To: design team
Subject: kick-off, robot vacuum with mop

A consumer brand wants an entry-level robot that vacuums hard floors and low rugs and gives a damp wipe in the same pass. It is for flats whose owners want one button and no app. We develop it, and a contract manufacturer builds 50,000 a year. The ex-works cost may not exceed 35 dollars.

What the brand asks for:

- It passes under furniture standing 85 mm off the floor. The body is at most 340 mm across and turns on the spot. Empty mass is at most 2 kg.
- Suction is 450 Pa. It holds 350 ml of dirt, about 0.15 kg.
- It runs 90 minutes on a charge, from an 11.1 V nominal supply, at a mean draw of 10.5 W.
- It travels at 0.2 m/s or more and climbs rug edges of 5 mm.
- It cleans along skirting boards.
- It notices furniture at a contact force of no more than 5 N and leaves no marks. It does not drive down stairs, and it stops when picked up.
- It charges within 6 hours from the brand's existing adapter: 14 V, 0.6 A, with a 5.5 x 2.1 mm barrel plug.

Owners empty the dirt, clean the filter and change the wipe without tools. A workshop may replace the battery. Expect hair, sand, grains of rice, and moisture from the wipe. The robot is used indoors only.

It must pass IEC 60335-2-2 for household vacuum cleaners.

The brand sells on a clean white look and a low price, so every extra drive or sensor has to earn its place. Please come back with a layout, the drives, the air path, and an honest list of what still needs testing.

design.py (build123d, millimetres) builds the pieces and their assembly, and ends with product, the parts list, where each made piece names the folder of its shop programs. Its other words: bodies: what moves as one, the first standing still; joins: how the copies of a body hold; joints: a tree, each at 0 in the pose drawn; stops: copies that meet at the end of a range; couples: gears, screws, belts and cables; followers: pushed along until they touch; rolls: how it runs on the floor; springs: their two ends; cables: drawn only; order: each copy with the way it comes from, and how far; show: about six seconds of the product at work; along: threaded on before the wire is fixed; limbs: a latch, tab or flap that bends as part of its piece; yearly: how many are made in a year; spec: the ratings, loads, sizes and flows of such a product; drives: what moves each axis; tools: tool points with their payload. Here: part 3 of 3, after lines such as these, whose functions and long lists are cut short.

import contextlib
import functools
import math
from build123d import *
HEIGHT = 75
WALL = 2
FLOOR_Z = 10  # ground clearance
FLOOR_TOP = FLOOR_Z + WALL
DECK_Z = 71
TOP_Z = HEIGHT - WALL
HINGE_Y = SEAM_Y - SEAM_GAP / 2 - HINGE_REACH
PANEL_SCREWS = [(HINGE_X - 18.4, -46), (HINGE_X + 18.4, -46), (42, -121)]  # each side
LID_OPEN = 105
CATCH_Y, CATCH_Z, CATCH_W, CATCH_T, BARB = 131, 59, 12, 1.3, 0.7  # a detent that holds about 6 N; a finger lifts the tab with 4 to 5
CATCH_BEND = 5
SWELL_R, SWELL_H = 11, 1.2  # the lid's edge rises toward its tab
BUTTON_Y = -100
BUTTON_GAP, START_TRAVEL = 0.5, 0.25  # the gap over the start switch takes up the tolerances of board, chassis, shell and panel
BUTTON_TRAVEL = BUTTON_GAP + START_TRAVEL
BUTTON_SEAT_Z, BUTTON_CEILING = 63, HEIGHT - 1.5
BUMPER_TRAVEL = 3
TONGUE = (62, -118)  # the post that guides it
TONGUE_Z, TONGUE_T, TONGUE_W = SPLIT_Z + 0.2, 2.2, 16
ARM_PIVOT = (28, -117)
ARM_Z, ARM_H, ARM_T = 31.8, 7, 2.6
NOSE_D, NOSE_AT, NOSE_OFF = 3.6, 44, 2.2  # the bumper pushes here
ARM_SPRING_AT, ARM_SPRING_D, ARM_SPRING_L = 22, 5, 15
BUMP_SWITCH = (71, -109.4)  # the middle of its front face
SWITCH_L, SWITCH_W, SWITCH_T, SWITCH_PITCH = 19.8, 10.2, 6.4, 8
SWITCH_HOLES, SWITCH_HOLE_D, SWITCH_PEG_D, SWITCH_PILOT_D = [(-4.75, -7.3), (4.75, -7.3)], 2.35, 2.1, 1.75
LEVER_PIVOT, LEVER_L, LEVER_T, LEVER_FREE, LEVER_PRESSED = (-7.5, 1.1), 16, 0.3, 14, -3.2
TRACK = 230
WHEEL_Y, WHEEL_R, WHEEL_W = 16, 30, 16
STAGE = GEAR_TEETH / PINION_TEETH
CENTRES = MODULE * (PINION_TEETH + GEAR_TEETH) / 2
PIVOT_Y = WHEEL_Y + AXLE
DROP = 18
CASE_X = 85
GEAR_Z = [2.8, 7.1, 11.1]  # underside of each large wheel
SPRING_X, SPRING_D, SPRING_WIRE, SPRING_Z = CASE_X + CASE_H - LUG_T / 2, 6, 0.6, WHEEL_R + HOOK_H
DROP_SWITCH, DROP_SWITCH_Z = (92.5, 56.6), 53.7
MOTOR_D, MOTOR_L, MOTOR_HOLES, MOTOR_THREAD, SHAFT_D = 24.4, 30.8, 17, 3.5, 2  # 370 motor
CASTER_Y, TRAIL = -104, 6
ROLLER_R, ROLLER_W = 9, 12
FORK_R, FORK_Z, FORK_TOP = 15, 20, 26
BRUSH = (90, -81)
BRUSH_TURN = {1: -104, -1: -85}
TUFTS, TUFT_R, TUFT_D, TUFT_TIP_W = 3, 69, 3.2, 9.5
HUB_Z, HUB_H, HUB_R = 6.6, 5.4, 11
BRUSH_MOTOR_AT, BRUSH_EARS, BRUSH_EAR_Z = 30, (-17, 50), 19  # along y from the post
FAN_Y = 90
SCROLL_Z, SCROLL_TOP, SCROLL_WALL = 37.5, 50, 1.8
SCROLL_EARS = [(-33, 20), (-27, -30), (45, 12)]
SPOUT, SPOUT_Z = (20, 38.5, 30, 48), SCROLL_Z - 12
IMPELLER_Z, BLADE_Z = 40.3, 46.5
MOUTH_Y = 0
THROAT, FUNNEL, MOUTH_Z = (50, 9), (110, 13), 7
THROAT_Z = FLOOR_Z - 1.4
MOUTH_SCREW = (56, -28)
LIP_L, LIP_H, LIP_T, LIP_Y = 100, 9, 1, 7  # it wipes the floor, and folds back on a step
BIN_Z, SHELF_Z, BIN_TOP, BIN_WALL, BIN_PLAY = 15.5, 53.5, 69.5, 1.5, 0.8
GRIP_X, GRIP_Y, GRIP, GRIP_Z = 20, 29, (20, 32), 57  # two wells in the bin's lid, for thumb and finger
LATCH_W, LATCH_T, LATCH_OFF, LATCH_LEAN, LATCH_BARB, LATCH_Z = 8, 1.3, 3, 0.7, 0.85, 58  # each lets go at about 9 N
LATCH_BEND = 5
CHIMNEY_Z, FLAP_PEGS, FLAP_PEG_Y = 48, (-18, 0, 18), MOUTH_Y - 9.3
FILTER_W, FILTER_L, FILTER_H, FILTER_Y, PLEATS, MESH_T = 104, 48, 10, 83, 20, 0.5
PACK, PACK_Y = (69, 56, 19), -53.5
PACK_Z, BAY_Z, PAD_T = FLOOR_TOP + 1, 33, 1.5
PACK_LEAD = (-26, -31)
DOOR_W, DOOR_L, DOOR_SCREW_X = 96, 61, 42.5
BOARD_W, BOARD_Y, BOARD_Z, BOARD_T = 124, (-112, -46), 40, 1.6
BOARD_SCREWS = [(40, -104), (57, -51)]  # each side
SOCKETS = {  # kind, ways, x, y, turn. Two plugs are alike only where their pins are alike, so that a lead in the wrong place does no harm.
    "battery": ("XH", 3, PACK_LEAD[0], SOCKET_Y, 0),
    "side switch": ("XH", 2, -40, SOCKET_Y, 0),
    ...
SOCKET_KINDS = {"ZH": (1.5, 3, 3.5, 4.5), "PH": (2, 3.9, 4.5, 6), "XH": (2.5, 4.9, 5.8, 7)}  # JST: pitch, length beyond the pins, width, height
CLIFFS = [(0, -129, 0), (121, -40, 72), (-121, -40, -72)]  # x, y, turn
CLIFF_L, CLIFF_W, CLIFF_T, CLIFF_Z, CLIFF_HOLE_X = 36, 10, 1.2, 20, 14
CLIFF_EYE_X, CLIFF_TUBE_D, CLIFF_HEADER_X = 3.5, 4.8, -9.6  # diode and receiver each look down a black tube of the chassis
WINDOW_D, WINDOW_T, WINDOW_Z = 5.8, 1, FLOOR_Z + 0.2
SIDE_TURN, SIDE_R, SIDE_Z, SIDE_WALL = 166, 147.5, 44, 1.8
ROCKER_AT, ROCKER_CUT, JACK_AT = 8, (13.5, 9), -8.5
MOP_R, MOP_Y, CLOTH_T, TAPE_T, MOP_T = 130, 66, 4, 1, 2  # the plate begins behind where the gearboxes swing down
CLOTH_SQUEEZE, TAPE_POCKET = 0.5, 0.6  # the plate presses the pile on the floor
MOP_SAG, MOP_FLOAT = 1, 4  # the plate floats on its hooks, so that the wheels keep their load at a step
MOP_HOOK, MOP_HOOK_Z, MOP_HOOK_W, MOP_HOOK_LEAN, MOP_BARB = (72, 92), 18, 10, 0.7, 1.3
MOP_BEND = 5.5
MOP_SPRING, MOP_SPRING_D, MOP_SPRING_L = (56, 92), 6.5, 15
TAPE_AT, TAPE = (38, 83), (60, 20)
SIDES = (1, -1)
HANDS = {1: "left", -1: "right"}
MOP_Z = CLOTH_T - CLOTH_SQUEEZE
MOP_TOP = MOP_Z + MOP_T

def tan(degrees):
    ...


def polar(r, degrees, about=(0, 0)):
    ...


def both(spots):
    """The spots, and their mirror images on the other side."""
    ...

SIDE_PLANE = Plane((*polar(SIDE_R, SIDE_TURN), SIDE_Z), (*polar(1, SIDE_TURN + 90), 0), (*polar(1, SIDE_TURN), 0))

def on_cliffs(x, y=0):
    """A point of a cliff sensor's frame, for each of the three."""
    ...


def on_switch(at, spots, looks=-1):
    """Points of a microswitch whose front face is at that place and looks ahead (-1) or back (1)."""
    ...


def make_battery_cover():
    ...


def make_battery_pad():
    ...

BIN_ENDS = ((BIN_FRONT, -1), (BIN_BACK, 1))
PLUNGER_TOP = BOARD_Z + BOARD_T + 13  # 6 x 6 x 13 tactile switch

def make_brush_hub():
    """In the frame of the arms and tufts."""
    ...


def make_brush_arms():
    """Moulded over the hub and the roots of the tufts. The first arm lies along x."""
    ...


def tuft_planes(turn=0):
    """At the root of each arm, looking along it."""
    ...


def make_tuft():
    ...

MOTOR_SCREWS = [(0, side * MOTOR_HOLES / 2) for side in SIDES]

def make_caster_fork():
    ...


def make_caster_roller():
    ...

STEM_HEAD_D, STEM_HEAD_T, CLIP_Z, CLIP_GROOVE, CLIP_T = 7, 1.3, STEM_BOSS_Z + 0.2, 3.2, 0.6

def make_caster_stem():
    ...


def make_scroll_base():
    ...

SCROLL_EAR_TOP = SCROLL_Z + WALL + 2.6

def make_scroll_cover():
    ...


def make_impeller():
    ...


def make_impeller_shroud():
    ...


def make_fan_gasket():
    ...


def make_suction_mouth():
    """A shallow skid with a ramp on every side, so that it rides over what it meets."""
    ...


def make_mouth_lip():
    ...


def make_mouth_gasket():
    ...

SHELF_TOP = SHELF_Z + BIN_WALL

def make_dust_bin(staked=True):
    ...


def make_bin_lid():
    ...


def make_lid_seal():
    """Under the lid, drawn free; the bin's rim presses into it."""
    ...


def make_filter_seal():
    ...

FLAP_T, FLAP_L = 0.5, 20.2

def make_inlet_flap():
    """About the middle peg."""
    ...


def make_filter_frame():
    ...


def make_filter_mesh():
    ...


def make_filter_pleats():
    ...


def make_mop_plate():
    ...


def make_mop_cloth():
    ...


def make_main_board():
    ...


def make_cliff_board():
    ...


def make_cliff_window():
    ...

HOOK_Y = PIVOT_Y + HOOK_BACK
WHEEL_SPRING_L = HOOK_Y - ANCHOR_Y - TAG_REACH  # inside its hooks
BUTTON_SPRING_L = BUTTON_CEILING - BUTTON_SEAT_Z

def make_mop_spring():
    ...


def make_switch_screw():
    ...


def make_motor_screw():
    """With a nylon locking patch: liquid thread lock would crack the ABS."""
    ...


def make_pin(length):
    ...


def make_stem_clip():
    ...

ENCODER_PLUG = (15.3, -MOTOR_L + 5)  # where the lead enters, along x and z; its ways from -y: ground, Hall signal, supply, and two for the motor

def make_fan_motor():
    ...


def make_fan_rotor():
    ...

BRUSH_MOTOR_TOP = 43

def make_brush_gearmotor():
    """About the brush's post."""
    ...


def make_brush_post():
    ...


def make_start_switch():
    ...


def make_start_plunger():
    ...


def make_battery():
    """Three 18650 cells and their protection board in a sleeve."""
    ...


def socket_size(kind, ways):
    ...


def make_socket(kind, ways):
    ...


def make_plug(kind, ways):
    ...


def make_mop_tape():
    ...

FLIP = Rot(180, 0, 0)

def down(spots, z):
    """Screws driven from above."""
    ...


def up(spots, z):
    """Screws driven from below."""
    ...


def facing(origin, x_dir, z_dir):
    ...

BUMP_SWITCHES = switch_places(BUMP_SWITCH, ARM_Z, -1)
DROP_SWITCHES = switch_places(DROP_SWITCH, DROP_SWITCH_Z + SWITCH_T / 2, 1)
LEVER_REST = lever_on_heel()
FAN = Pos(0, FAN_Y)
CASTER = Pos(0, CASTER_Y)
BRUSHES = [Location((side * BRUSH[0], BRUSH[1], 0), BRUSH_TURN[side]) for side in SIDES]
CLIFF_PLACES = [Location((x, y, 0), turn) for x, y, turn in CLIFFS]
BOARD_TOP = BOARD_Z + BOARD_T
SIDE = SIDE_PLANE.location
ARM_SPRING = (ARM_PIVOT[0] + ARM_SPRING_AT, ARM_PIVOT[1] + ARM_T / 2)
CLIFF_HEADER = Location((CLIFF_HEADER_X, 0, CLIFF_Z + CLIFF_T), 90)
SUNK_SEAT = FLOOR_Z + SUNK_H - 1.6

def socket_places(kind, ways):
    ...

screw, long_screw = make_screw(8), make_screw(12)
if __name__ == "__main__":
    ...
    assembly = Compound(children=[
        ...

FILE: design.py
        *[at * make_switch_screw() for at in down(both(on_switch(DROP_SWITCH, SWITCH_HOLES[:1], 1)), DROP_SWITCH_Z + SWITCH_T)],  # Drop switch screw

        CASTER * make_caster_fork(),  # Caster fork-1
        CASTER * make_caster_stem(),  # Caster stem-1
        CASTER * Pos(0, 0, CLIP_Z) * make_stem_clip(),  # Stem clip-1
        CASTER * facing((0, TRAIL, ROLLER_R), (0, 1, 0), (1, 0, 0)) * make_caster_roller(),  # Caster roller-1
        CASTER * facing((-8, TRAIL, ROLLER_R), (0, 1, 0), (1, 0, 0)) * make_pin(16),  # Caster axle-1

        *[Pos(x, y) * make_brush_gearmotor() for x, y in both([BRUSH])],  # Brush gearmotor
        *[at * make_brush_post() for at in BRUSHES],  # Brush post
        *[at * screw for at in down(both([(BRUSH[0], BRUSH[1] + y) for y in BRUSH_EARS]), BRUSH_EAR_Z + WALL)],  # Brush motor screw
        *[at * Pos(0, 0, HUB_Z) * make_brush_hub() for at in BRUSHES],  # Brush hub
        *[at * Pos(0, 0, HUB_Z) * make_brush_arms() for at in BRUSHES],  # Brush arms
        *[at * Location((0, 0, HUB_Z), 360 * k / TUFTS) * make_tuft() for at in BRUSHES for k in range(TUFTS)],  # Bristle tuft

        FAN * make_scroll_base(),  # Scroll base-1
        FAN * make_scroll_cover(),  # Scroll cover-1
        FAN * Pos(0, 0, SCROLL_Z) * make_fan_motor(),  # Fan motor-1
        FAN * Pos(0, 0, SCROLL_Z) * make_fan_rotor(),  # Fan rotor-1
        *[FAN * at * make_motor_screw() for at in down(MOTOR_SCREWS, SCROLL_Z + WALL)],  # Fan motor screw
        FAN * make_impeller(),  # Impeller-1
        FAN * make_impeller_shroud(),  # Impeller shroud-1
        *[FAN * at * long_screw for at in down(SCROLL_EARS, SCROLL_EAR_TOP)],  # Scroll screw
        FAN * Pos(0, 0, SCROLL_TOP) * make_fan_gasket(),  # Fan gasket-1

        Pos(0, MOUTH_Y) * make_suction_mouth(),  # Suction mouth-1
        facing((0, MOUTH_Y + LIP_Y + LIP_T / 2, LIP_H / 2), (1, 0, 0), (0, -1, 0)) * make_mouth_lip(),  # Mouth lip-1
        *[at * screw for at in up(both([MOUTH_SCREW]), SUNK_SEAT)],  # Mouth screw
        Pos(0, MOUTH_Y, FLOOR_TOP) * make_mouth_gasket(),  # Mouth gasket-1
        Pos() * make_dust_bin(),  # Dust bin-1
        Pos() * make_bin_lid(),  # Bin lid-1
        Pos() * make_lid_seal(),  # Lid seal-1
        Pos(0, FLAP_PEG_Y, CHIMNEY_Z) * make_inlet_flap(),  # Inlet flap-1
        Pos(0, FILTER_Y, SHELF_TOP) * make_filter_frame(),  # Filter frame-1
        Pos(0, FILTER_Y, SHELF_TOP) * make_filter_seal(),  # Filter seal-1
        Pos(0, FILTER_Y, SHELF_TOP) * make_filter_pleats(),  # Pleated filter-1
        Pos(0, FILTER_Y, SHELF_TOP + FILTER_H) * make_filter_mesh(),  # Filter mesh-1

        Pos(0, PACK_Y, PACK_Z) * make_battery(),  # Battery pack-1
        Pos(0, PACK_Y, BAY_Z - PAD_T) * make_battery_pad(),  # Battery pad-1
        Pos(0, PACK_Y, FLOOR_Z) * make_battery_cover(),  # Battery cover-1
        *[at * screw for at in up(both([(DOOR_SCREW_X, PACK_Y)]), SUNK_SEAT)],  # Battery cover screw

        Pos(0, 0, BOARD_Z) * make_main_board(),  # Main board-1
        *[at * screw for at in down(both(BOARD_SCREWS), BOARD_TOP)],  # Board screw
        Pos(0, BUTTON_Y, BOARD_TOP) * make_start_switch(),  # Start switch-1
        Pos(0, BUTTON_Y, BOARD_TOP) * make_start_plunger(),  # Start switch plunger-1
        *[at * make_socket("XH", 2) for at in socket_places("XH", 2)],  # Header XH2
        *[at * make_socket("XH", 3) for at in socket_places("XH", 3)],  # Header XH3
        *[at * make_socket("XH", 4) for at in socket_places("XH", 4)],  # Header XH4
        *[at * make_socket("PH", 2) for at in socket_places("PH", 2)],  # Header PH2
        *[at * make_socket("PH", 3) for at in socket_places("PH", 3)],  # Header PH3
        *[at * make_socket("PH", 4) for at in socket_places("PH", 4)],  # Header PH4
        *[at * make_socket("PH", 5) for at in socket_places("PH", 5)],  # Header PH5
        *[at * make_socket("ZH", 2) for at in socket_places("ZH", 2)],  # Header ZH2
        *[at * make_plug("XH", 2) for at in socket_places("XH", 2)],  # Plug XH2
        *[at * make_plug("XH", 3) for at in socket_places("XH", 3)],  # Plug XH3
        *[at * make_plug("XH", 4) for at in socket_places("XH", 4)],  # Plug XH4
        *[at * make_plug("PH", 2) for at in socket_places("PH", 2)],  # Plug PH2
        *[at * make_plug("PH", 3) for at in socket_places("PH", 3)],  # Plug PH3
        *[at * make_plug("PH", 4) for at in socket_places("PH", 4)],  # Plug PH4
        *[at * make_plug("PH", 5) for at in socket_places("PH", 5)],  # Plug PH5
        *[at * make_plug("ZH", 2) for at in socket_places("ZH", 2)],  # Plug ZH2
        *[at * Pos(side * CLIFF_EYE_X, 0, WINDOW_Z) * make_cliff_window() for at in CLIFF_PLACES for side in SIDES],  # Cliff window
        *[at * Pos(0, 0, CLIFF_Z + CLIFF_T) * FLIP * make_cliff_board() for at in CLIFF_PLACES],  # Cliff board
        *[at * CLIFF_HEADER * make_socket("PH", 3) for at in CLIFF_PLACES],  # Cliff header
        *[at * CLIFF_HEADER * make_plug("PH", 3) for at in CLIFF_PLACES],  # Cliff plug
        *[at * screw for at in down(on_cliffs(CLIFF_HOLE_X), CLIFF_Z + CLIFF_T)],  # Cliff screw

        Pos() * make_mop_plate(),  # Mop plate-1
        *[at * make_mop_tape() for at in down(both([TAPE_AT]), MOP_Z + TAPE_POCKET - TAPE_T)],  # Mop tape
        *[at * make_mop_spring() for at in down(both([MOP_SPRING]), MOP_TOP)],  # Mop spring
        Pos() * make_mop_cloth(),  # Mop cloth-1
    ])


# The product

ABOVE, BELOW = [0, 0, 1], [0, 0, -1]
X, Y, Z = [1, 0, 0], [0, 1, 0], [0, 0, 1]
OUTWARD = [*polar(1, SIDE_TURN), 0]
INWARD = [-v for v in OUTWARD]
CONNECTORS = {f"{kind}{ways}": len(socket_places(kind, ways)) for kind, ways, *_ in SOCKETS.values()}
ARM_SWING = math.degrees(math.asin(BUMPER_TRAVEL / NOSE_AT))
CLIFF_PLUGS = on_cliffs(CLIFF_HEADER_X)
CLIFF_PLUG_Z = CLIFF_Z + CLIFF_T + socket_size("PH", 3)[2] + 1.5
ROCKER_TAGS, JACK_TAGS = (tuple((SIDE * Pos(at)).position) for at in ((ROCKER_AT, 1.8, -13), (JACK_AT, 3.25, -10.8)))
WHEEL_RPM, BRUSH_RPM, FAN_RPM = 72, 150, 11000


def copies(name, count, first=1):
    return [f"{name}-{k}" for k in range(first, first + count)]


def share(name, each, side):
    """The copies of a piece that belong to one side."""
    return copies(name, each, 1 if side > 0 else 1 + each)


def pins(side):
    return share("Gear pin", 2, side) + share("Axle pin", 1, side)


def made(name, material, finish, **words):
    return {name: {"folder": name.lower().replace(" ", "_"), "material": material, "finish": finish, **words}}


def bought(name, what, finish=None, **words):
    return {name: {"bought": what, **({"finish": finish} if finish else {}), **words}}


def connector(header, plug, series):
    return bought(header, f"JST {series} header, upright", "white plastic", grams=0.3) | bought(plug, f"JST {series} plug with crimp contacts", "white plastic", grams=0.2)


def hinge(name, on, at, axis, **words):
    return {"name": name, "type": "hinge", "on": on, "moves": name, "at": list(at), "axis": axis, **words}


def slide(name, on, at, axis, travel, **words):
    return {"name": name, "type": "slide", "on": on, "moves": name, "at": list(at), "axis": axis, "range": [0, travel], **words}


def put(what, way=None, travel=30, **words):
    return {"put": [what] if isinstance(what, str) else what, **({"from": way, "travel": travel} if way else {}), **words}


def lead(socket, d, colours, height, *corners, terminals, ends_on="body", fork=0, twist=0):
    """The wires from a plug on the main board: up to the height, in a bundle round the corners, and apart again to their terminals.

    terminals: the step from one terminal to the next. fork: how far before them the bundle parts, if not at its last corner.
    twist: degrees by which it is wound along its run. Two wires in a wider plug take its outer ways."""
    kind, ways, x, y, turn = SOCKETS[socket]
    wires = len(colours.split())
    pitch = SOCKET_KINDS[kind][0] * (ways - 1) / (wires - 1)
    start, row, terminals = Vector(x, y, BOARD_TOP + socket_size(kind, ways)[2] + 1.5), Vector(polar(1, turn)), Vector(terminals)
    points, core_r = [start, Vector(x, y, height), *map(Vector, corners)], (d + 0.05) / 2 / math.sin(math.pi / wires)
    stations, across, run = [], row, sum((b - a).length for a, b in zip(points[1:], points[2:]))
    for a, b, c in zip(points, points[1:], points[2:]):
        before, after = (b - a).normalized(), (c - b).normalized()
        bend = before.get_angle(after)
        back = max((3.5 * d + core_r) * tan(bend / 2), 2.5)
        turned_across = across.rotate(Axis((0, 0, 0), before.cross(after)), bend)
        for station in ((b - before * back, before, across), (b + after * back, after, turned_across)):
            if min((station[0] - point).length for point in (start, points[-1], *(done[0] for done in stations))) > 3:
                stations.append(station)
        across = turned_across.rotate(Axis((0, 0, 0), after), twist * (c - b).length / run)
    if fork:
        stations.append((points[-1] - after * fork, after, across))
    terminals *= math.copysign(1, terminals.dot(across))
    places = sorted((polar(core_r, 10 + 360 * k / wires) for k in range(wires)))
    return [{"d": d, "finish": f"{colour} plastic", "through": [
        ["body", list(start + row * pitch * (k - (wires - 1) / 2)), ABOVE],
        *[["body", list(point + side * u + way.cross(side) * v), list(way)] for point, way, side in stations],
        [ends_on, list(points[-1] + terminals * (k - (wires - 1) / 2)), list(after)],
    ]} for k, (colour, (u, v)) in enumerate(zip(colours.split(), places))]


def side_leads(side):
    hand, (brush_x, brush_y), cliff, cliff_turn = HANDS[side], BRUSH, CLIFF_PLUGS[side], CLIFFS[side][2]
    at = lambda *corners: [(side * x, y, z) for x, y, z in corners]
    plug_y, drop_z, brush_y = PIVOT_Y - ENCODER_PLUG[0], DROP_SWITCH_Z + SWITCH_T / 2, brush_y + BRUSH_MOTOR_AT - 8
    # a switch's tags, from its lever's hinge: common, normally open (the bumper's), normally closed (the drop switch's)
    drop_x, bump_x, tags = DROP_SWITCH[0], BUMP_SWITCH[0] - SWITCH_PITCH / 2, SWITCH_W + 3.4
    # both wheel motors are the same part, the right one turned over: half a twist brings each of its wires to the same way as on the left
    twist = 0 if side > 0 else -180
    return [
        *lead(f"{hand} wheel", 1, "black green orange red blue", 61, *at((68, -40, 61), (68, -40, 17), (78.8, -18, 17), (78.8, 24, 17), (77.6, 42, WHEEL_R), (77.6, plug_y, WHEEL_R),
              (CASE_X + ENCODER_PLUG[1], plug_y, WHEEL_R)), terminals=(0, 0, 2), ends_on=f"{hand} arm", twist=twist),
        *lead(f"{hand} drop", 1, "black green", drop_z, *at((drop_x, -24, drop_z), (drop_x, DROP_SWITCH[1] - tags, drop_z)), terminals=(2 * SWITCH_PITCH, 0, 0), fork=20),
        *lead(f"{hand} brush", 1, "black red", 58, *at((brush_x, brush_y, 58), (brush_x, brush_y, BRUSH_MOTOR_TOP + 3)), terminals=(2.4, 0, 0)),
        *lead(f"{hand} cliff", 1, "red yellow black", 58, *at((82, -86, 58), (82, -86, 39), (104, -62, 39)), (*cliff, 39), (*cliff, CLIFF_PLUG_Z),
              terminals=polar(2, 90 + cliff_turn)),
        *lead(f"{hand} bumper", 1, "black orange", 62, *at((72, -80, 62), (72, -80, 46), (bump_x, -80, ARM_Z), (bump_x, BUMP_SWITCH[1] + tags, ARM_Z)), terminals=(SWITCH_PITCH, 0, 0)),
    ]


def wheel_module(side):
    """The steps that build one wheel module."""
    hand, k, out, inward = HANDS[side], 1 if side > 0 else 2, [side, 0, 0], [-side, 0, 0]
    return {"group": f"{hand} module", "steps": [
        put(f"{hand.title()} gear case-1"),
        put([f"Wheel motor-{k}", f"Wheel rotor-{k}"], inward),
        put(share("Wheel motor screw", 2, side), out),
        put(f"Motor pinion-{k}", out),
        put(pins(side), out),
        put(f"Cluster gear-{k}", out),
        put(f"Cluster gear-{k + 2}", out),
        put(f"Output gear-{k}", out),
        {"group": f"{hand} gear cover", "steps": [put(f"Gear cover-{k}"), put(f"Axle bush-{k}", inward)]},
        put(f"@{hand} gear cover", out),
        put(share("Gearbox screw", 4, side), out),
        {"group": f"{hand} wheel", "steps": [put(f"Wheel-{k}"), put(f"Tyre-{k}", in_place="poured")]},  # injected over the wheel
        put(f"@{hand} wheel", out),
        put(f"Wheel screw-{k}", out),
    ]}


def brush(side):
    k = 1 if side > 0 else 2
    tufts = [put(name, list(arm.z_dir), 20) for name, arm in zip(share("Bristle tuft", TUFTS, side), tuft_planes(BRUSH_TURN[side]))]
    # hub and tufts are laid in the mould first, and the arms are injected over them
    return {"group": f"{HANDS[side]} brush", "steps": [put(f"Brush hub-{k}"), put(f"Brush arms-{k}", in_place="poured"), *tufts]}


def each_side(entries):
    """The entries of both sides; k numbers a side's copies."""
    return [entry for k, side in enumerate(SIDES, 1) for entry in entries(HANDS[side], side, k)]


WHITE, BLACK = "#f1f1f3 plastic", "black plastic"
MOTOR_THREADS = [{"male": False, "d": 3, "pitch": 0.5, "from": [x, y, 0], "to": [x, y, -MOTOR_THREAD]} for x, y in MOTOR_SCREWS]
WHEEL_MOTOR = "brushed DC motor 370, 9 V 3 W 4600 rpm, with knurled shaft, Hall encoder and suppression capacitor"
FAN_MOTOR = "brushed DC motor 520, 9 V 6 W 11000 rpm, with knurled shaft and suppression capacitor"
BRUSH_MOTOR = "DC gear motor, 12 V 1 W, 40:1, 150 rpm, with suppression capacitor"
MICROSWITCH = "lever microswitch 20 x 10 x 6.4, 30 V 1 A, gauged to have tripped with its lever 8.4 from the holes"
START_SWITCH = "tactile switch 6 x 6 x 13, 2.5 N, 12 V 50 mA"

product = {
    "name": "Techwood robot vacuum with mop",
    "yearly": 50000,
    "pieces": {
        **made("Chassis", "ABS", BLACK),
        **made("Shell", "ABS", WHITE),
        **made("Front panel", "ABS", WHITE),
        **made("Lid", "ABS", WHITE),
        **made("Button", "ABS", WHITE),
        **made("Bumper", "ABS", WHITE),
        **made("Buffer strip", "TPE", "black rubber"),
        **made("Sleeve", "acetal (POM)", "white plastic"),
        **made("Bumper arm", "acetal (POM)", "white plastic"),
        **made("Left gear case", "ABS", "dark grey plastic"),
        **made("Right gear case", "ABS", "dark grey plastic"),
        **made("Gear cover", "ABS", "dark grey plastic"),
        **made("Motor pinion", "acetal (POM)", "white plastic"),
        **made("Cluster gear", "acetal (POM)", "white plastic"),
        **made("Output gear", "acetal (POM)", "white plastic"),
        **made("Wheel", "ABS", "grey plastic"),
        **made("Tyre", "TPE", "black rubber"),
        **made("Left wheel cover", "ABS", BLACK),
        **made("Right wheel cover", "ABS", BLACK),
        **made("Wheel spring", "spring steel", "steel"),
        **made("Bumper spring", "spring steel", "steel"),
        **made("Button spring", "spring steel", "steel"),
        **made("Mop spring", "stainless steel 304", "steel"),
        **made("Caster fork", "acetal (POM)", BLACK),
        **made("Caster roller", "acetal (POM)", BLACK),
        **made("Caster stem", "cold-heading steel C10C", "zinc steel"),
        **made("Brush hub", "acetal (POM)", BLACK),
        **made("Brush arms", "TPE", "black rubber"),
        **made("Scroll base", "ABS", BLACK),
        **made("Scroll cover", "ABS", BLACK),
        **made("Impeller", "ABS", "grey plastic"),
        **made("Impeller shroud", "ABS", "grey plastic"),
        **made("Fan gasket", "foam", "dark grey foam"),  # both gaskets are soft polyurethane, drawn free; the bin squeezes them by 30 %
        **made("Suction mouth", "ABS", BLACK),
        **made("Mouth lip", "rubber NR", "black rubber"),
        **made("Mouth gasket", "foam", "dark grey foam"),
        **made("Dust bin", "ABS", "clear", set=True),
        **made("Bin lid", "ABS", "clear"),
        **made("Inlet flap", "silicone", "grey rubber"),
        **made("Filter frame", "ABS", "grey plastic"),
        **made("Filter mesh", "fabric", "white fabric"),
        **made("Battery pad", "foam", "dark grey foam"),

        **made("Battery cover", "ABS V0", BLACK),
        **made("Main board", "FR4", "green plastic"),
        **made("Cliff board", "FR4", "green plastic"),
        **made("Cliff window", "PC", "clear"),
        **made("Mop plate", "ABS", BLACK),
        **made("Mop cloth", "fabric", "light grey fabric"),  # microfibre, die-cut without the stitched hem of a washable cloth
        **{f"{use} screw": {"bought": "TAPPING 2.6x8"} for use in ("Shell", "Panel", "Sleeve", "Gearbox", "Wheel", "Wheel cover", "Anchor", "Brush motor", "Mouth", "Battery cover", "Board", "Cliff")},
        **{f"{use} screw": {"bought": "TAPPING 2.2x12"} for use in ("Bumper switch", "Drop switch")},
        **bought("Scroll screw", "TAPPING 2.6x12"),
        **{f"{use} screw": {"bought": "ISO7045 M3x5"} for use in ("Wheel motor", "Fan motor")},
        **bought("Anchor tag", "solder tag M3, 0.5 thick, with a 1.6 eye", "steel", material="brass C260", grams=0.2),
        **bought("Gear pin", "ISO2338 2x20"),
        **bought("Axle pin", "knurled steel pin 2 x 14, knurl 5 long at one end", "steel", material="steel C45", grams=0.35),
        **bought("Caster axle", "knurled steel pin 2 x 16, knurl 1.5 long at one end", "steel", material="steel C45", grams=0.4),
        **bought("Stem clip", "DIN6799 3.2"),
        **bought("Axle bush", "sintered bronze bush 8 x 11 x 6", "bronze", material="sintered bronze", grams=1.8),
        **bought("Wheel motor", WHEEL_MOTOR, "zinc steel", grams=38, threads=MOTOR_THREADS),
        **bought("Wheel rotor", WHEEL_MOTOR, "steel", grams=18),
        **bought("Fan motor", FAN_MOTOR, "zinc steel", grams=42, threads=MOTOR_THREADS),
        **bought("Fan rotor", FAN_MOTOR, "steel", grams=20),
        **bought("Brush gearmotor", BRUSH_MOTOR, "grey plastic", grams=48),
        **bought("Brush post", BRUSH_MOTOR, "white plastic", grams=2),
        **bought("Bristle tuft", "nylon bristle tuft 3.2 x 57", BLACK, material="PA6", grams=0.5),
        **bought("Bumper switch", MICROSWITCH, BLACK, grams=1.6),
        **bought("Bumper switch lever", MICROSWITCH, "steel", grams=0.2),
        **bought("Drop switch", MICROSWITCH, BLACK, grams=1.6),
        **bought("Drop switch lever", MICROSWITCH, "steel", grams=0.2),
        **bought("Start switch", START_SWITCH, BLACK, grams=0.3),
        **bought("Start switch plunger", START_SWITCH, BLACK, grams=0.1),
        **bought("Side switch", "rocker switch KCD11, 250 V 3 A", BLACK, grams=2),
        **bought("Charging socket", "JACK 5.5x2.1"),
        **bought("Socket nut", "ISO4035 M8x1"),
        **bought("Battery pack", "lithium-ion battery 11.1 V 2 Ah, three 18650 cells with protection board and thermistor", "blue plastic", grams=145),
        **bought("Pleated filter", "pleated nonwoven filter medium 101 x 45 x 7", "white fabric", material="felt", grams=3),
        **bought("Lid seal", "self-adhesive foam tape 2 x 2, 525 long", "dark grey foam", material="foam", grams=0.3),
        **bought("Filter seal", "self-adhesive foam tape 3 x 2, 310 long", "dark grey foam", material="foam", grams=0.2),
        **bought("Mop tape", "hook-and-loop tape 60 x 20, the hook side self-adhesive", "black fabric", material="fabric", grams=0.6),
        **{piece: entry for name in CONNECTORS for piece, entry in connector(f"Header {name}", f"Plug {name}", name).items()},
        **connector("Cliff header", "Cliff plug", "PH3"),
    },
    "bodies": {
        "body": ["Chassis-1"],
        "lid": ["Lid-1"],
        "button": ["Button-1"],
        "start switch": ["Start switch plunger-1"],
        "bumper": ["Bumper-1", "Buffer strip-1"],
        "caster": ["Caster fork-1", "Caster stem-1", "Stem clip-1", "Caster axle-1"],
        "caster roller": ["Caster roller-1"],
        "fan": ["Fan rotor-1", "Impeller-1", "Impeller shroud-1"],
        "bin": ["Dust bin-1", "Inlet flap-1", "Filter frame-1", "Filter seal-1", "Pleated filter-1", "Filter mesh-1"],
        "bin lid": ["Bin lid-1", "Lid seal-1"],
        "mop": ["Mop plate-1", "Mop cloth-1", *copies("Mop tape", 2)],
        **dict(each_side(lambda hand, side, k: [
            (f"{hand} arm", [f"{hand.title()} gear case-1", f"Gear cover-{k}", f"Wheel motor-{k}", f"Axle bush-{k}",
                             *share("Gearbox screw", 4, side), *share("Wheel motor screw", 2, side), *pins(side)]),
            (f"{hand} rotor", [f"Wheel rotor-{k}", f"Motor pinion-{k}"]),
            (f"{hand} first gear", [f"Cluster gear-{k}"]),
            (f"{hand} second gear", [f"Cluster gear-{k + 2}"]),
            (f"{hand} wheel", [f"Output gear-{k}", f"Wheel-{k}", f"Tyre-{k}", f"Wheel screw-{k}"]),
            (f"{hand} drop switch", [f"Drop switch lever-{k}"]),
            (f"{hand} brush", [f"Brush post-{k}", f"Brush hub-{k}", f"Brush arms-{k}", *share("Bristle tuft", TUFTS, side)]),
            (f"{hand} bumper arm", [f"Bumper arm-{k}"]),
            (f"{hand} bumper switch", [f"Bumper switch lever-{k}"]),
        ])),
    },
    "joins": [
        ["Buffer strip-1", "Bumper-1", "snap"],
        ["Buffer strip-1", "Bumper-1", "glue"],  # its two ends, beyond the last barbs
        ["Side switch-1", "Chassis-1", "snap"],
        ["Caster stem-1", "Caster fork-1", "press"],
        ["Caster axle-1", "Caster fork-1", "press"],
        ["Stem clip-1", "Caster stem-1", "snap"],
        ["Impeller-1", "Fan rotor-1", "press"],
        ["Impeller shroud-1", "Impeller-1", "weld"],  # ultrasonically, on the blades' edges
        ["Fan gasket-1", "Scroll cover-1", "glue"],
        ["Mouth gasket-1", "Chassis-1", "glue"],
        ["Mouth lip-1", "Suction mouth-1", "glue"],
        *[[window, "Chassis-1", "glue"] for window in copies("Cliff window", 6)],
        ["Dust bin-1", "Inlet flap-1", "stake"],
        ["Lid seal-1", "Bin lid-1", "glue"],
        ["Filter seal-1", "Filter frame-1", "glue"],
        ["Filter seal-1", "Dust bin-1", "press"],  # the squeezed foam grips; the filter is pulled out by hand for cleaning
        ["Pleated filter-1", "Filter frame-1", "glue"],
        ["Filter mesh-1", "Filter frame-1", "glue"],
        ["Battery pad-1", "Chassis-1", "glue"],
        ["Start switch-1", "Main board-1", "solder"],
        *[[header, "Main board-1", "solder"] for name, count in CONNECTORS.items() for header in copies(f"Header {name}", count)],
        # every plug is held by its header's friction lock, and comes out by hand
        *[[f"Plug {name}-{k + 1}", f"Header {name}-{k + 1}", "press"] for name, count in CONNECTORS.items() for k in range(count)],
        *[[header, board, "solder"] for header, board in zip(copies("Cliff header", 3), copies("Cliff board", 3))],
        *[[plug, header, "press"] for plug, header in zip(copies("Cliff plug", 3), copies("Cliff header", 3))],
        *each_side(lambda hand, side, k: [
            [f"Axle pin-{k}", f"{hand.title()} gear case-1", "press"],
            [f"Axle bush-{k}", f"Gear cover-{k}", "press"],
            [f"Motor pinion-{k}", f"Wheel rotor-{k}", "press"],
            [f"Tyre-{k}", f"Wheel-{k}", "overmould"],
            [f"Brush arms-{k}", f"Brush post-{k}", "snap"],
            *[[f"Brush arms-{k}", insert, "overmould"] for insert in (f"Brush hub-{k}", *share("Bristle tuft", TUFTS, side))],
            [f"Mop tape-{k}", "Mop plate-1", "glue"],
            [f"Mop tape-{k}", "Mop cloth-1", "sew"],  # only the loop half is sewn on; it peels off the hook half for washing
        ]),
    ],
    "joints": [
        # lifting the lid cams the catch back, no finger bends it; open, the lid leans on its stop past centre
        hinge("lid", "body", (0, HINGE_Y, DECK_Z), X, range=[0, LID_OPEN], after={"lid catch": CATCH_BEND}, holds_by="hand"),
        slide("button", "body", (0, BUTTON_Y, HEIGHT), BELOW, BUTTON_TRAVEL),
        slide("start switch", "body", (0, BUTTON_Y, PLUNGER_TOP), BELOW, START_TRAVEL),
        slide("bumper", "body", (0, TONGUE[1], TONGUE_Z), Y, BUMPER_TRAVEL),  # a knock on one side also yaws it a little in its slots
        hinge("caster", "body", (0, CASTER_Y, FORK_TOP), Z),
        hinge("caster roller", "caster", (0, CASTER_Y + TRAIL, ROLLER_R), X),
        hinge("fan", "body", (0, FAN_Y, IMPELLER_Z), Z),
        # the bin lies on its gaskets, and the ribs of the shut lid hold it down
        slide("bin", "body", (0, GRIP_Y, BIN_TOP), ABOVE, 62, after={"lid catch": CATCH_BEND, "lid": LID_OPEN}, comes_out=True, holds_by="hand"),
        # a pull on a tab cams its latch back
        slide("bin lid", "bin", (0, GRIP_Y, BIN_TOP), ABOVE, 16, after={"lid catch": CATCH_BEND, "lid": LID_OPEN, "front latch": LATCH_BEND, "rear latch": LATCH_BEND},
              comes_out=True, holds_by="hand"),
        # sprung down on the floor; its hooks have ramps, so that a hand pulls it off
        slide("mop", "body", (0, MOP_HOOK[1], FLOOR_Z), ABOVE, MOP_FLOAT, range=[-MOP_SAG, MOP_FLOAT], lifted=True),
        *each_side(lambda hand, side, k: [
            # sprung down with 5.3 N at the tyre; the robot's weight, 6 to 7 N there, holds it up on its stop
            hinge(f"{hand} arm", "body", (side * SPRING_X, PIVOT_Y, WHEEL_R), X, range=[0, DROP], lifted=True),
            hinge(f"{hand} wheel", f"{hand} arm", (side * TRACK / 2, WHEEL_Y, WHEEL_R), X),
            hinge(f"{hand} second gear", f"{hand} arm", (side * (CASE_X + GEAR_Z[1]), PIVOT_Y - 2 * CENTRES, WHEEL_R), X),
            hinge(f"{hand} first gear", f"{hand} arm", (side * (CASE_X + GEAR_Z[0]), PIVOT_Y - CENTRES, WHEEL_R), X),
            hinge(f"{hand} rotor", f"{hand} arm", (side * CASE_X, PIVOT_Y, WHEEL_R), X),
            hinge(f"{hand} drop switch", "body", (DROP_SWITCHES[k - 1] * Pos(LEVER_PIVOT)).position, [0, 0, -side], range=[0, LEVER_FREE - LEVER_PRESSED]),
            hinge(f"{hand} brush", "body", (side * BRUSH[0], BRUSH[1], FLOOR_Z), [0, 0, -side]),
            hinge(f"{hand} bumper arm", "body", (side * ARM_PIVOT[0], ARM_PIVOT[1], ARM_Z), [0, 0, side], range=[0, ARM_SWING + 0.03]),
            hinge(f"{hand} bumper switch", "body", (BUMP_SWITCHES[k - 1] * Pos(LEVER_PIVOT)).position, [0, 0, side], range=[0, LEVER_REST - LEVER_PRESSED]),
        ]),
    ],
    "limbs": [
        {"name": "lid catch", "of": "Lid-1", "box": [[-CATCH_W, CATCH_Y - 2, CATCH_Z - 5], [CATCH_W, CATCH_Y + 2, TOP_Z - 0.5]], "at": [0, CATCH_Y - CATCH_T / 2, TOP_Z - 0.5], "axis": [-1, 0, 0], "range": [0, CATCH_BEND]},
        {"name": "inlet flap", "of": "Inlet flap-1", "box": [[-THROAT[0], 3, -1], [THROAT[0], FLAP_L, 2]], "at": [0, FLAP_PEG_Y + 3, CHIMNEY_Z + FLAP_T], "axis": X, "range": [0, 50]},
        *[{"name": f"{end} latch", "of": "Bin lid-1", "box": [[-LATCH_W, y + way * LATCH_OFF - 3, SHELF_Z], [LATCH_W, y + way * LATCH_OFF + 3, BIN_TOP - 0.3]],
           "at": [0, y + way * (LATCH_OFF + LATCH_LEAN + LATCH_T / 2), BIN_TOP - 0.3], "axis": [way, 0, 0], "range": [0, LATCH_BEND]} for end, (y, way) in zip(("front", "rear"), BIN_ENDS)],
        *[{"name": f"{HANDS[side]} mop hook", "of": "Mop plate-1", "box": [[x - 3, y - MOP_HOOK_W, MOP_TOP + 0.6], [x + 3, y + MOP_HOOK_W, MOP_HOOK_Z + 8]],
           "at": [x - side * 1.4, y, MOP_TOP + 0.6], "axis": [0, -side, 0], "range": [0, MOP_BEND]} for side, (x, y) in zip(SIDES, both([MOP_HOOK]))],
    ],
    "stops": [
        {"joint": "lid", "at": 0, "between": ["Lid-1", "Shell-1"]},
        {"joint": "lid", "at": LID_OPEN, "between": ["Lid-1", "Front panel-1"]},
        {"joint": "button", "at": 0, "between": ["Button-1", "Front panel-1"]},
        {"joint": "button", "at": BUTTON_TRAVEL, "between": ["Button-1", "Start switch plunger-1"]},
        {"joint": "mop", "at": -MOP_SAG, "between": ["left mop hook", "Chassis-1"]},
        {"joint": "mop", "at": MOP_FLOAT, "between": ["Mop plate-1", "Chassis-1"]},
        {"joint": "bumper", "at": 0, "between": ["Bumper-1", "Sleeve-1"]},
        {"joint": "bumper", "at": BUMPER_TRAVEL, "between": ["Bumper-1", "Sleeve-1"]},
        *each_side(lambda hand, side, k: [
            {"joint": f"{hand} arm", "at": 0, "between": [f"Gear cover-{k}", f"{hand.title()} wheel cover-1"]},
            {"joint": f"{hand} arm", "at": DROP, "between": [f"{hand.title()} gear case-1", f"{hand.title()} wheel cover-1"]},
        ]),
    ],
    "couples": each_side(lambda hand, side, k: [
        {"follows": f"{hand} second gear", "drive": f"{hand} wheel", "ratio": -STAGE, "between": [f"Cluster gear-{k + 2}", f"Output gear-{k}"]},
        {"follows": f"{hand} first gear", "drive": f"{hand} second gear", "ratio": -STAGE, "between": [f"Cluster gear-{k}", f"Cluster gear-{k + 2}"]},
        {"follows": f"{hand} rotor", "drive": f"{hand} first gear", "ratio": -STAGE, "between": [f"Motor pinion-{k}", f"Cluster gear-{k}"]},
    ]),
    "followers": [
        {"joint": "start switch", "between": ["Start switch plunger-1", "Button-1"], "toward": -1},
        *each_side(lambda hand, side, k: [
            {"joint": f"{hand} bumper arm", "between": [f"Bumper arm-{k}", "Bumper-1"], "toward": -1},
            {"joint": f"{hand} bumper switch", "between": [f"Bumper switch lever-{k}", f"Bumper arm-{k}"], "toward": -1},
            {"joint": f"{hand} drop switch", "between": [f"Drop switch lever-{k}", f"{hand.title()} gear case-1"], "toward": -1},
        ]),
    ],
    "springs": [
        {"copy": "Button spring-1", "from": ["body", [0, BUTTON_Y, BUTTON_SEAT_Z]], "to": ["button", [0, BUTTON_Y, BUTTON_SEAT_Z + BUTTON_SPRING_L]]},
        *each_side(lambda hand, side, k: [
            {"copy": f"Wheel spring-{k}", "from": [f"{hand} arm", [side * SPRING_X, HOOK_Y, SPRING_Z]], "to": ["body", [side * SPRING_X, HOOK_Y - WHEEL_SPRING_L, SPRING_Z]]},
            {"copy": f"Mop spring-{k}", "from": ["mop", [side * MOP_SPRING[0], MOP_SPRING[1], MOP_TOP]], "to": ["body", [side * MOP_SPRING[0], MOP_SPRING[1], MOP_TOP + MOP_SPRING_L]]},
            {"copy": f"Bumper spring-{k}", "from": [f"{hand} bumper arm", [side * ARM_SPRING[0], ARM_SPRING[1], ARM_Z]], "to": ["body", [side * ARM_SPRING[0], ARM_SPRING[1] + ARM_SPRING_L, ARM_Z]]},
        ]),
    ],
    "rolls": {"along": [0, -1, 0], "wheels": [["left wheel", "Tyre-1"], ["right wheel", "Tyre-2"], ["caster roller", "Caster roller-1"]]},
    "tools": [{"on": "Dust bin-1", "at": [0, GRIP_Y, BIN_Z + BIN_WALL], "payload_kg": 0.15}],  # 350 ml of dirt
    "drives": [
        {"joint": "fan", "by": ["Fan motor-1", "Fan rotor-1"], "rated": 0.004, "peak": 0.012, "speed": 6 * FAN_RPM},
        *each_side(lambda hand, side, k: [
            {"joint": f"{hand} wheel", "by": [f"Wheel motor-{k}", f"Wheel rotor-{k}"], "rated": 0.08, "peak": 0.25, "speed": 6 * WHEEL_RPM},
            {"joint": f"{hand} brush", "by": [f"Brush gearmotor-{k}", f"Brush post-{k}"], "rated": 0.02, "peak": 0.06, "speed": 6 * BRUSH_RPM},
        ]),
    ],
    # Rails
    #   VBAT   11.1 V, 3 A peak: battery pack (J1), through the fuse F1
    #   VM     11.1 V, 1.2 A mean: VBAT through the side switch (J2), which cuts every drive
    #   VCHG   14 V, 0.6 A: charging socket (J3), through a diode to the charger U5, which gives VBAT 0.5 A, holds 12.6 V,
    #          ends the charge and watches the pack's thermistor with no help from the controller
    #   +3V3   3.3 V, 100 mA: regulator U2, from VM or VCHG
    #   SENSE  3.3 V, 15 mA: +3V3 through Q6, for encoders and pull-ups; it is off when the robot rests, which then draws under 0.2 mA
    #   IR     3.3 V, 41 mA in pulses: +3V3 through Q7, for the cliff diodes
    # Plugs: battery XH3, side switch XH2, fan XH4, charger PH4, wheels PH5, cliff boards PH3, drop and bumper switches PH2, brushes ZH2
    # The controller's program, which steers the robot, is no part of this design.
    # It must back only over floor just crossed, since no sensor looks behind.
    # Loads and inputs
    #   wheel motors    VM, 0.27 A, 0.67 A at most   bridges U3, U4   five wires (J6, J11), with SENSE, ground and the Hall encoder's signal
    #   fan motor       VM, 0.67 A                  switch Q2        two wires (J4)
    #   brush motors    VM, 0.08 A each            switches Q3, Q4  two wires (J8, J13)
    #                   each of the five motors has a shunt on an analogue input of U1, which stops it at a stall
    #                   fan and wheel currents are for 9 V; above it U1 throttles these motors, so that they hold their speed
    #   drop switches   an input of U1 each, open when lifted       two wires (J7, J12)
    #   bumper switches inputs of U1                                two wires (J10, J15)
    #   cliff boards    IR, 14 mA each; analogue inputs of U1       three wires (J5, J9, J14)
    #                   floor is the difference between a lit and a dark reading, so a blinded sensor reports a drop
    #   start switch, lamp and buzzer stand on the main board
    "cables": [
        *side_leads(1),
        *side_leads(-1),
        *lead("battery", 1.4, "red white black", 61, (*PACK_LEAD, 61), (*PACK_LEAD, FLOOR_TOP + PACK[2]), terminals=(2.5, 0, 0)),
        *lead("front cliff", 1, "red yellow black", 58, (*CLIFF_PLUGS[0], 58), (*CLIFF_PLUGS[0], CLIFF_PLUG_Z), terminals=(0, 2, 0)),
        *lead("fan", 1.2, "red black", 64, (63, -32, 64), (63, -32, 13.8), (78.8, -19, 13.8), (78.8, 52, 13.8), (44, FAN_Y, 13.6), (14, FAN_Y, 13.6), terminals=(0, 2.4, 0)),
        *lead("side switch", 1.4, "red red", 58, (-60, -24, 58), (-84, -24, 53.5), (-132, -22, 53.5), (*ROCKER_TAGS[:2], 53.5), ROCKER_TAGS, terminals=SIDE_PLANE.x_dir * 5),
        *lead("charger", 1.2, "red black", 64.5, (-50, -27, 64.5), (-80, -27, 59), (-132, -27, 59), (*JACK_TAGS[:2], 59), JACK_TAGS, terminals=SIDE_PLANE.z_dir * 2.4),
    ],
    "order": [
        put("Chassis-1"),
        put("Mouth gasket-1", ABOVE),
        put(copies("Cliff window", 6), BELOW),
        put("Side switch-1", OUTWARD, 20),
        put("Charging socket-1", OUTWARD, 20),
        put("Socket nut-1", INWARD, 12),
        *[step for k in (1, 2, 3) for step in ({"group": f"cliff sensor {k}", "steps": [put(f"Cliff board-{k}"), put(f"Cliff header-{k}", ABOVE)]}, put(f"@cliff sensor {k}", ABOVE))],
        put(copies("Cliff screw", 3), ABOVE),
        put(copies("Cliff plug", 3), ABOVE),
        put(["Brush gearmotor-1", "Brush post-1"], ABOVE, 50),
        put(["Brush gearmotor-2", "Brush post-2"], ABOVE, 50),
        put(copies("Brush motor screw", 4), ABOVE),
        {"group": "caster", "steps": [put("Caster fork-1"), put("Caster stem-1", BELOW), put("Caster roller-1", BELOW), put("Caster axle-1", X)]},
        put("@caster", BELOW),
        put("Stem clip-1", [-1, 0, 0], 10),
        {"group": "fan", "steps": [
            put("Scroll base-1"),
            put(["Fan motor-1", "Fan rotor-1"], BELOW),
            put(copies("Fan motor screw", 2), ABOVE),
            {"group": "impeller", "steps": [put("Impeller-1"), put("Impeller shroud-1", ABOVE)]},
            put("@impeller", ABOVE),
        ]},
        put("@fan", ABOVE, 50),
        put("Scroll cover-1", ABOVE),
        put(copies("Scroll screw", 3), ABOVE),
        put("Fan gasket-1", ABOVE),
        *each_side(lambda hand, side, k: [
            wheel_module(side),
            put(f"@{hand} module", ABOVE, 60),
            put(f"{hand.title()} wheel cover-1", ABOVE, 40),
            put(share("Wheel cover screw", 3, side), ABOVE, 40),
            put([f"Drop switch-{k}", f"Drop switch lever-{k}"], ABOVE),
            put(f"Drop switch screw-{k}", ABOVE),
            put(f"Anchor tag-{k}", ABOVE),
            put(f"Anchor screw-{k}", ABOVE),
            put(f"Wheel spring-{k}", ABOVE),
        ]),
        {"group": "bumper", "steps": [put("Bumper-1"), put("Buffer strip-1", [0, -1, 0], 20)]},
        put("@bumper", ABOVE, 60),
        put(copies("Sleeve", 2), ABOVE, 60),
        put(copies("Sleeve screw", 2), ABOVE, 60),
        put(copies("Bumper arm", 2), path=[[0, 0, 14], [0, 8, 0], [0, 0, 40]]),
        put(copies("Sleeve", 2, 3), ABOVE, 50),
        put(copies("Sleeve screw", 2, 3), ABOVE, 50),
        put(copies("Bumper spring", 2), ABOVE, 50),
        put(["Bumper switch-1", "Bumper switch lever-1"], ABOVE, 50),
        put(["Bumper switch-2", "Bumper switch lever-2"], ABOVE, 50),
        put(copies("Bumper switch screw", 2), ABOVE, 50),
        {"group": "board", "steps": [
            put("Main board-1"),
            put(["Start switch-1", "Start switch plunger-1"], ABOVE),
            put([header for name, count in CONNECTORS.items() for header in copies(f"Header {name}", count)], ABOVE),
        ]},
        put("@board", ABOVE, 40),
        put(copies("Board screw", 4), ABOVE, 40),
        put("Battery pad-1", BELOW),
        put("Battery pack-1", BELOW),  # a workshop changes it: its plug lies under the shell
        put("Battery cover-1", BELOW),
        put(copies("Battery cover screw", 2), BELOW),
        put([plug for name, count in CONNECTORS.items() for plug in copies(f"Plug {name}", count)], ABOVE),
        {"group": "top", "steps": [
            put("Shell-1"),
            {"group": "bin", "steps": [
                put("Dust bin-1"),
                put("Inlet flap-1", ABOVE),
                {"group": "filter", "steps": [put("Filter frame-1"), put("Pleated filter-1", BELOW), put("Filter mesh-1", ABOVE), put("Filter seal-1", BELOW)]},
                put("@filter", ABOVE),
                {"group": "bin lid", "steps": [put("Bin lid-1"), put("Lid seal-1", BELOW)]},
                put("@bin lid", ABOVE),
            ]},
            put("@bin", ABOVE, 62),
            put("Button spring-1", ABOVE),
            put("Button-1", ABOVE),
            put("Lid-1", ABOVE),
            put("Front panel-1", ABOVE),
            put(copies("Panel screw", 2 * len(PANEL_SCREWS)), BELOW),
        ]},
        put("@top", ABOVE, 70),
        put(copies("Shell screw", 6), BELOW, 50),
        {"group": "mouth", "steps": [put("Suction mouth-1"), put("Mouth lip-1", BELOW)]},
        put("@mouth", BELOW),
        put(copies("Mouth screw", 2), BELOW),
        *each_side(lambda hand, side, k: [brush(side), put(f"@{hand} brush", BELOW)]),
        {"group": "mop", "steps": [put("Mop plate-1"), put(copies("Mop spring", 2), ABOVE), put(copies("Mop tape", 2), BELOW), put("Mop cloth-1", BELOW)]},
        put("@mop", BELOW),
    ],
    "show": [
        {"move": {"button": BUTTON_TRAVEL}, "seconds": 0.3},
        {"move": {"button": 0}, "seconds": 0.2},
        {"move": {"roll": 350, "inlet flap": 50, "left brush": 1440, "right brush": 1440, "fan": 5400}, "seconds": 1.8, "steady": True},
        {"move": {"bumper": BUMPER_TRAVEL}, "seconds": 0.2},
        {"move": {"bumper": 0, "roll": 150, "caster": 180, "left brush": 2160, "right brush": 2160, "fan": 8100}, "seconds": 1, "steady": True},
        {"move": {"inlet flap": 0, "lid catch": CATCH_BEND}, "seconds": 0.2},
        {"move": {"lid": LID_OPEN}, "seconds": 1.2},
        {"move": {"bin": 45}, "seconds": 1.1},
    ],
    "spec": {
        "size": [None, None, HEIGHT + SWELL_H],
        "grams": 1800,
        "volts": 11.1,
        "watts": 13.7,
        "run_hours": 1.5,
        "flows": [{"of": "air", "bar": 0.0045, "in": [0, MOUTH_Y, THROAT_Z], "out": [(SPOUT[0] + SPOUT[1]) / 2, FAN_Y + SPOUT[3] - 7, SCROLL_Z - 8], "open": {"inlet flap": 50}}],
    },
}
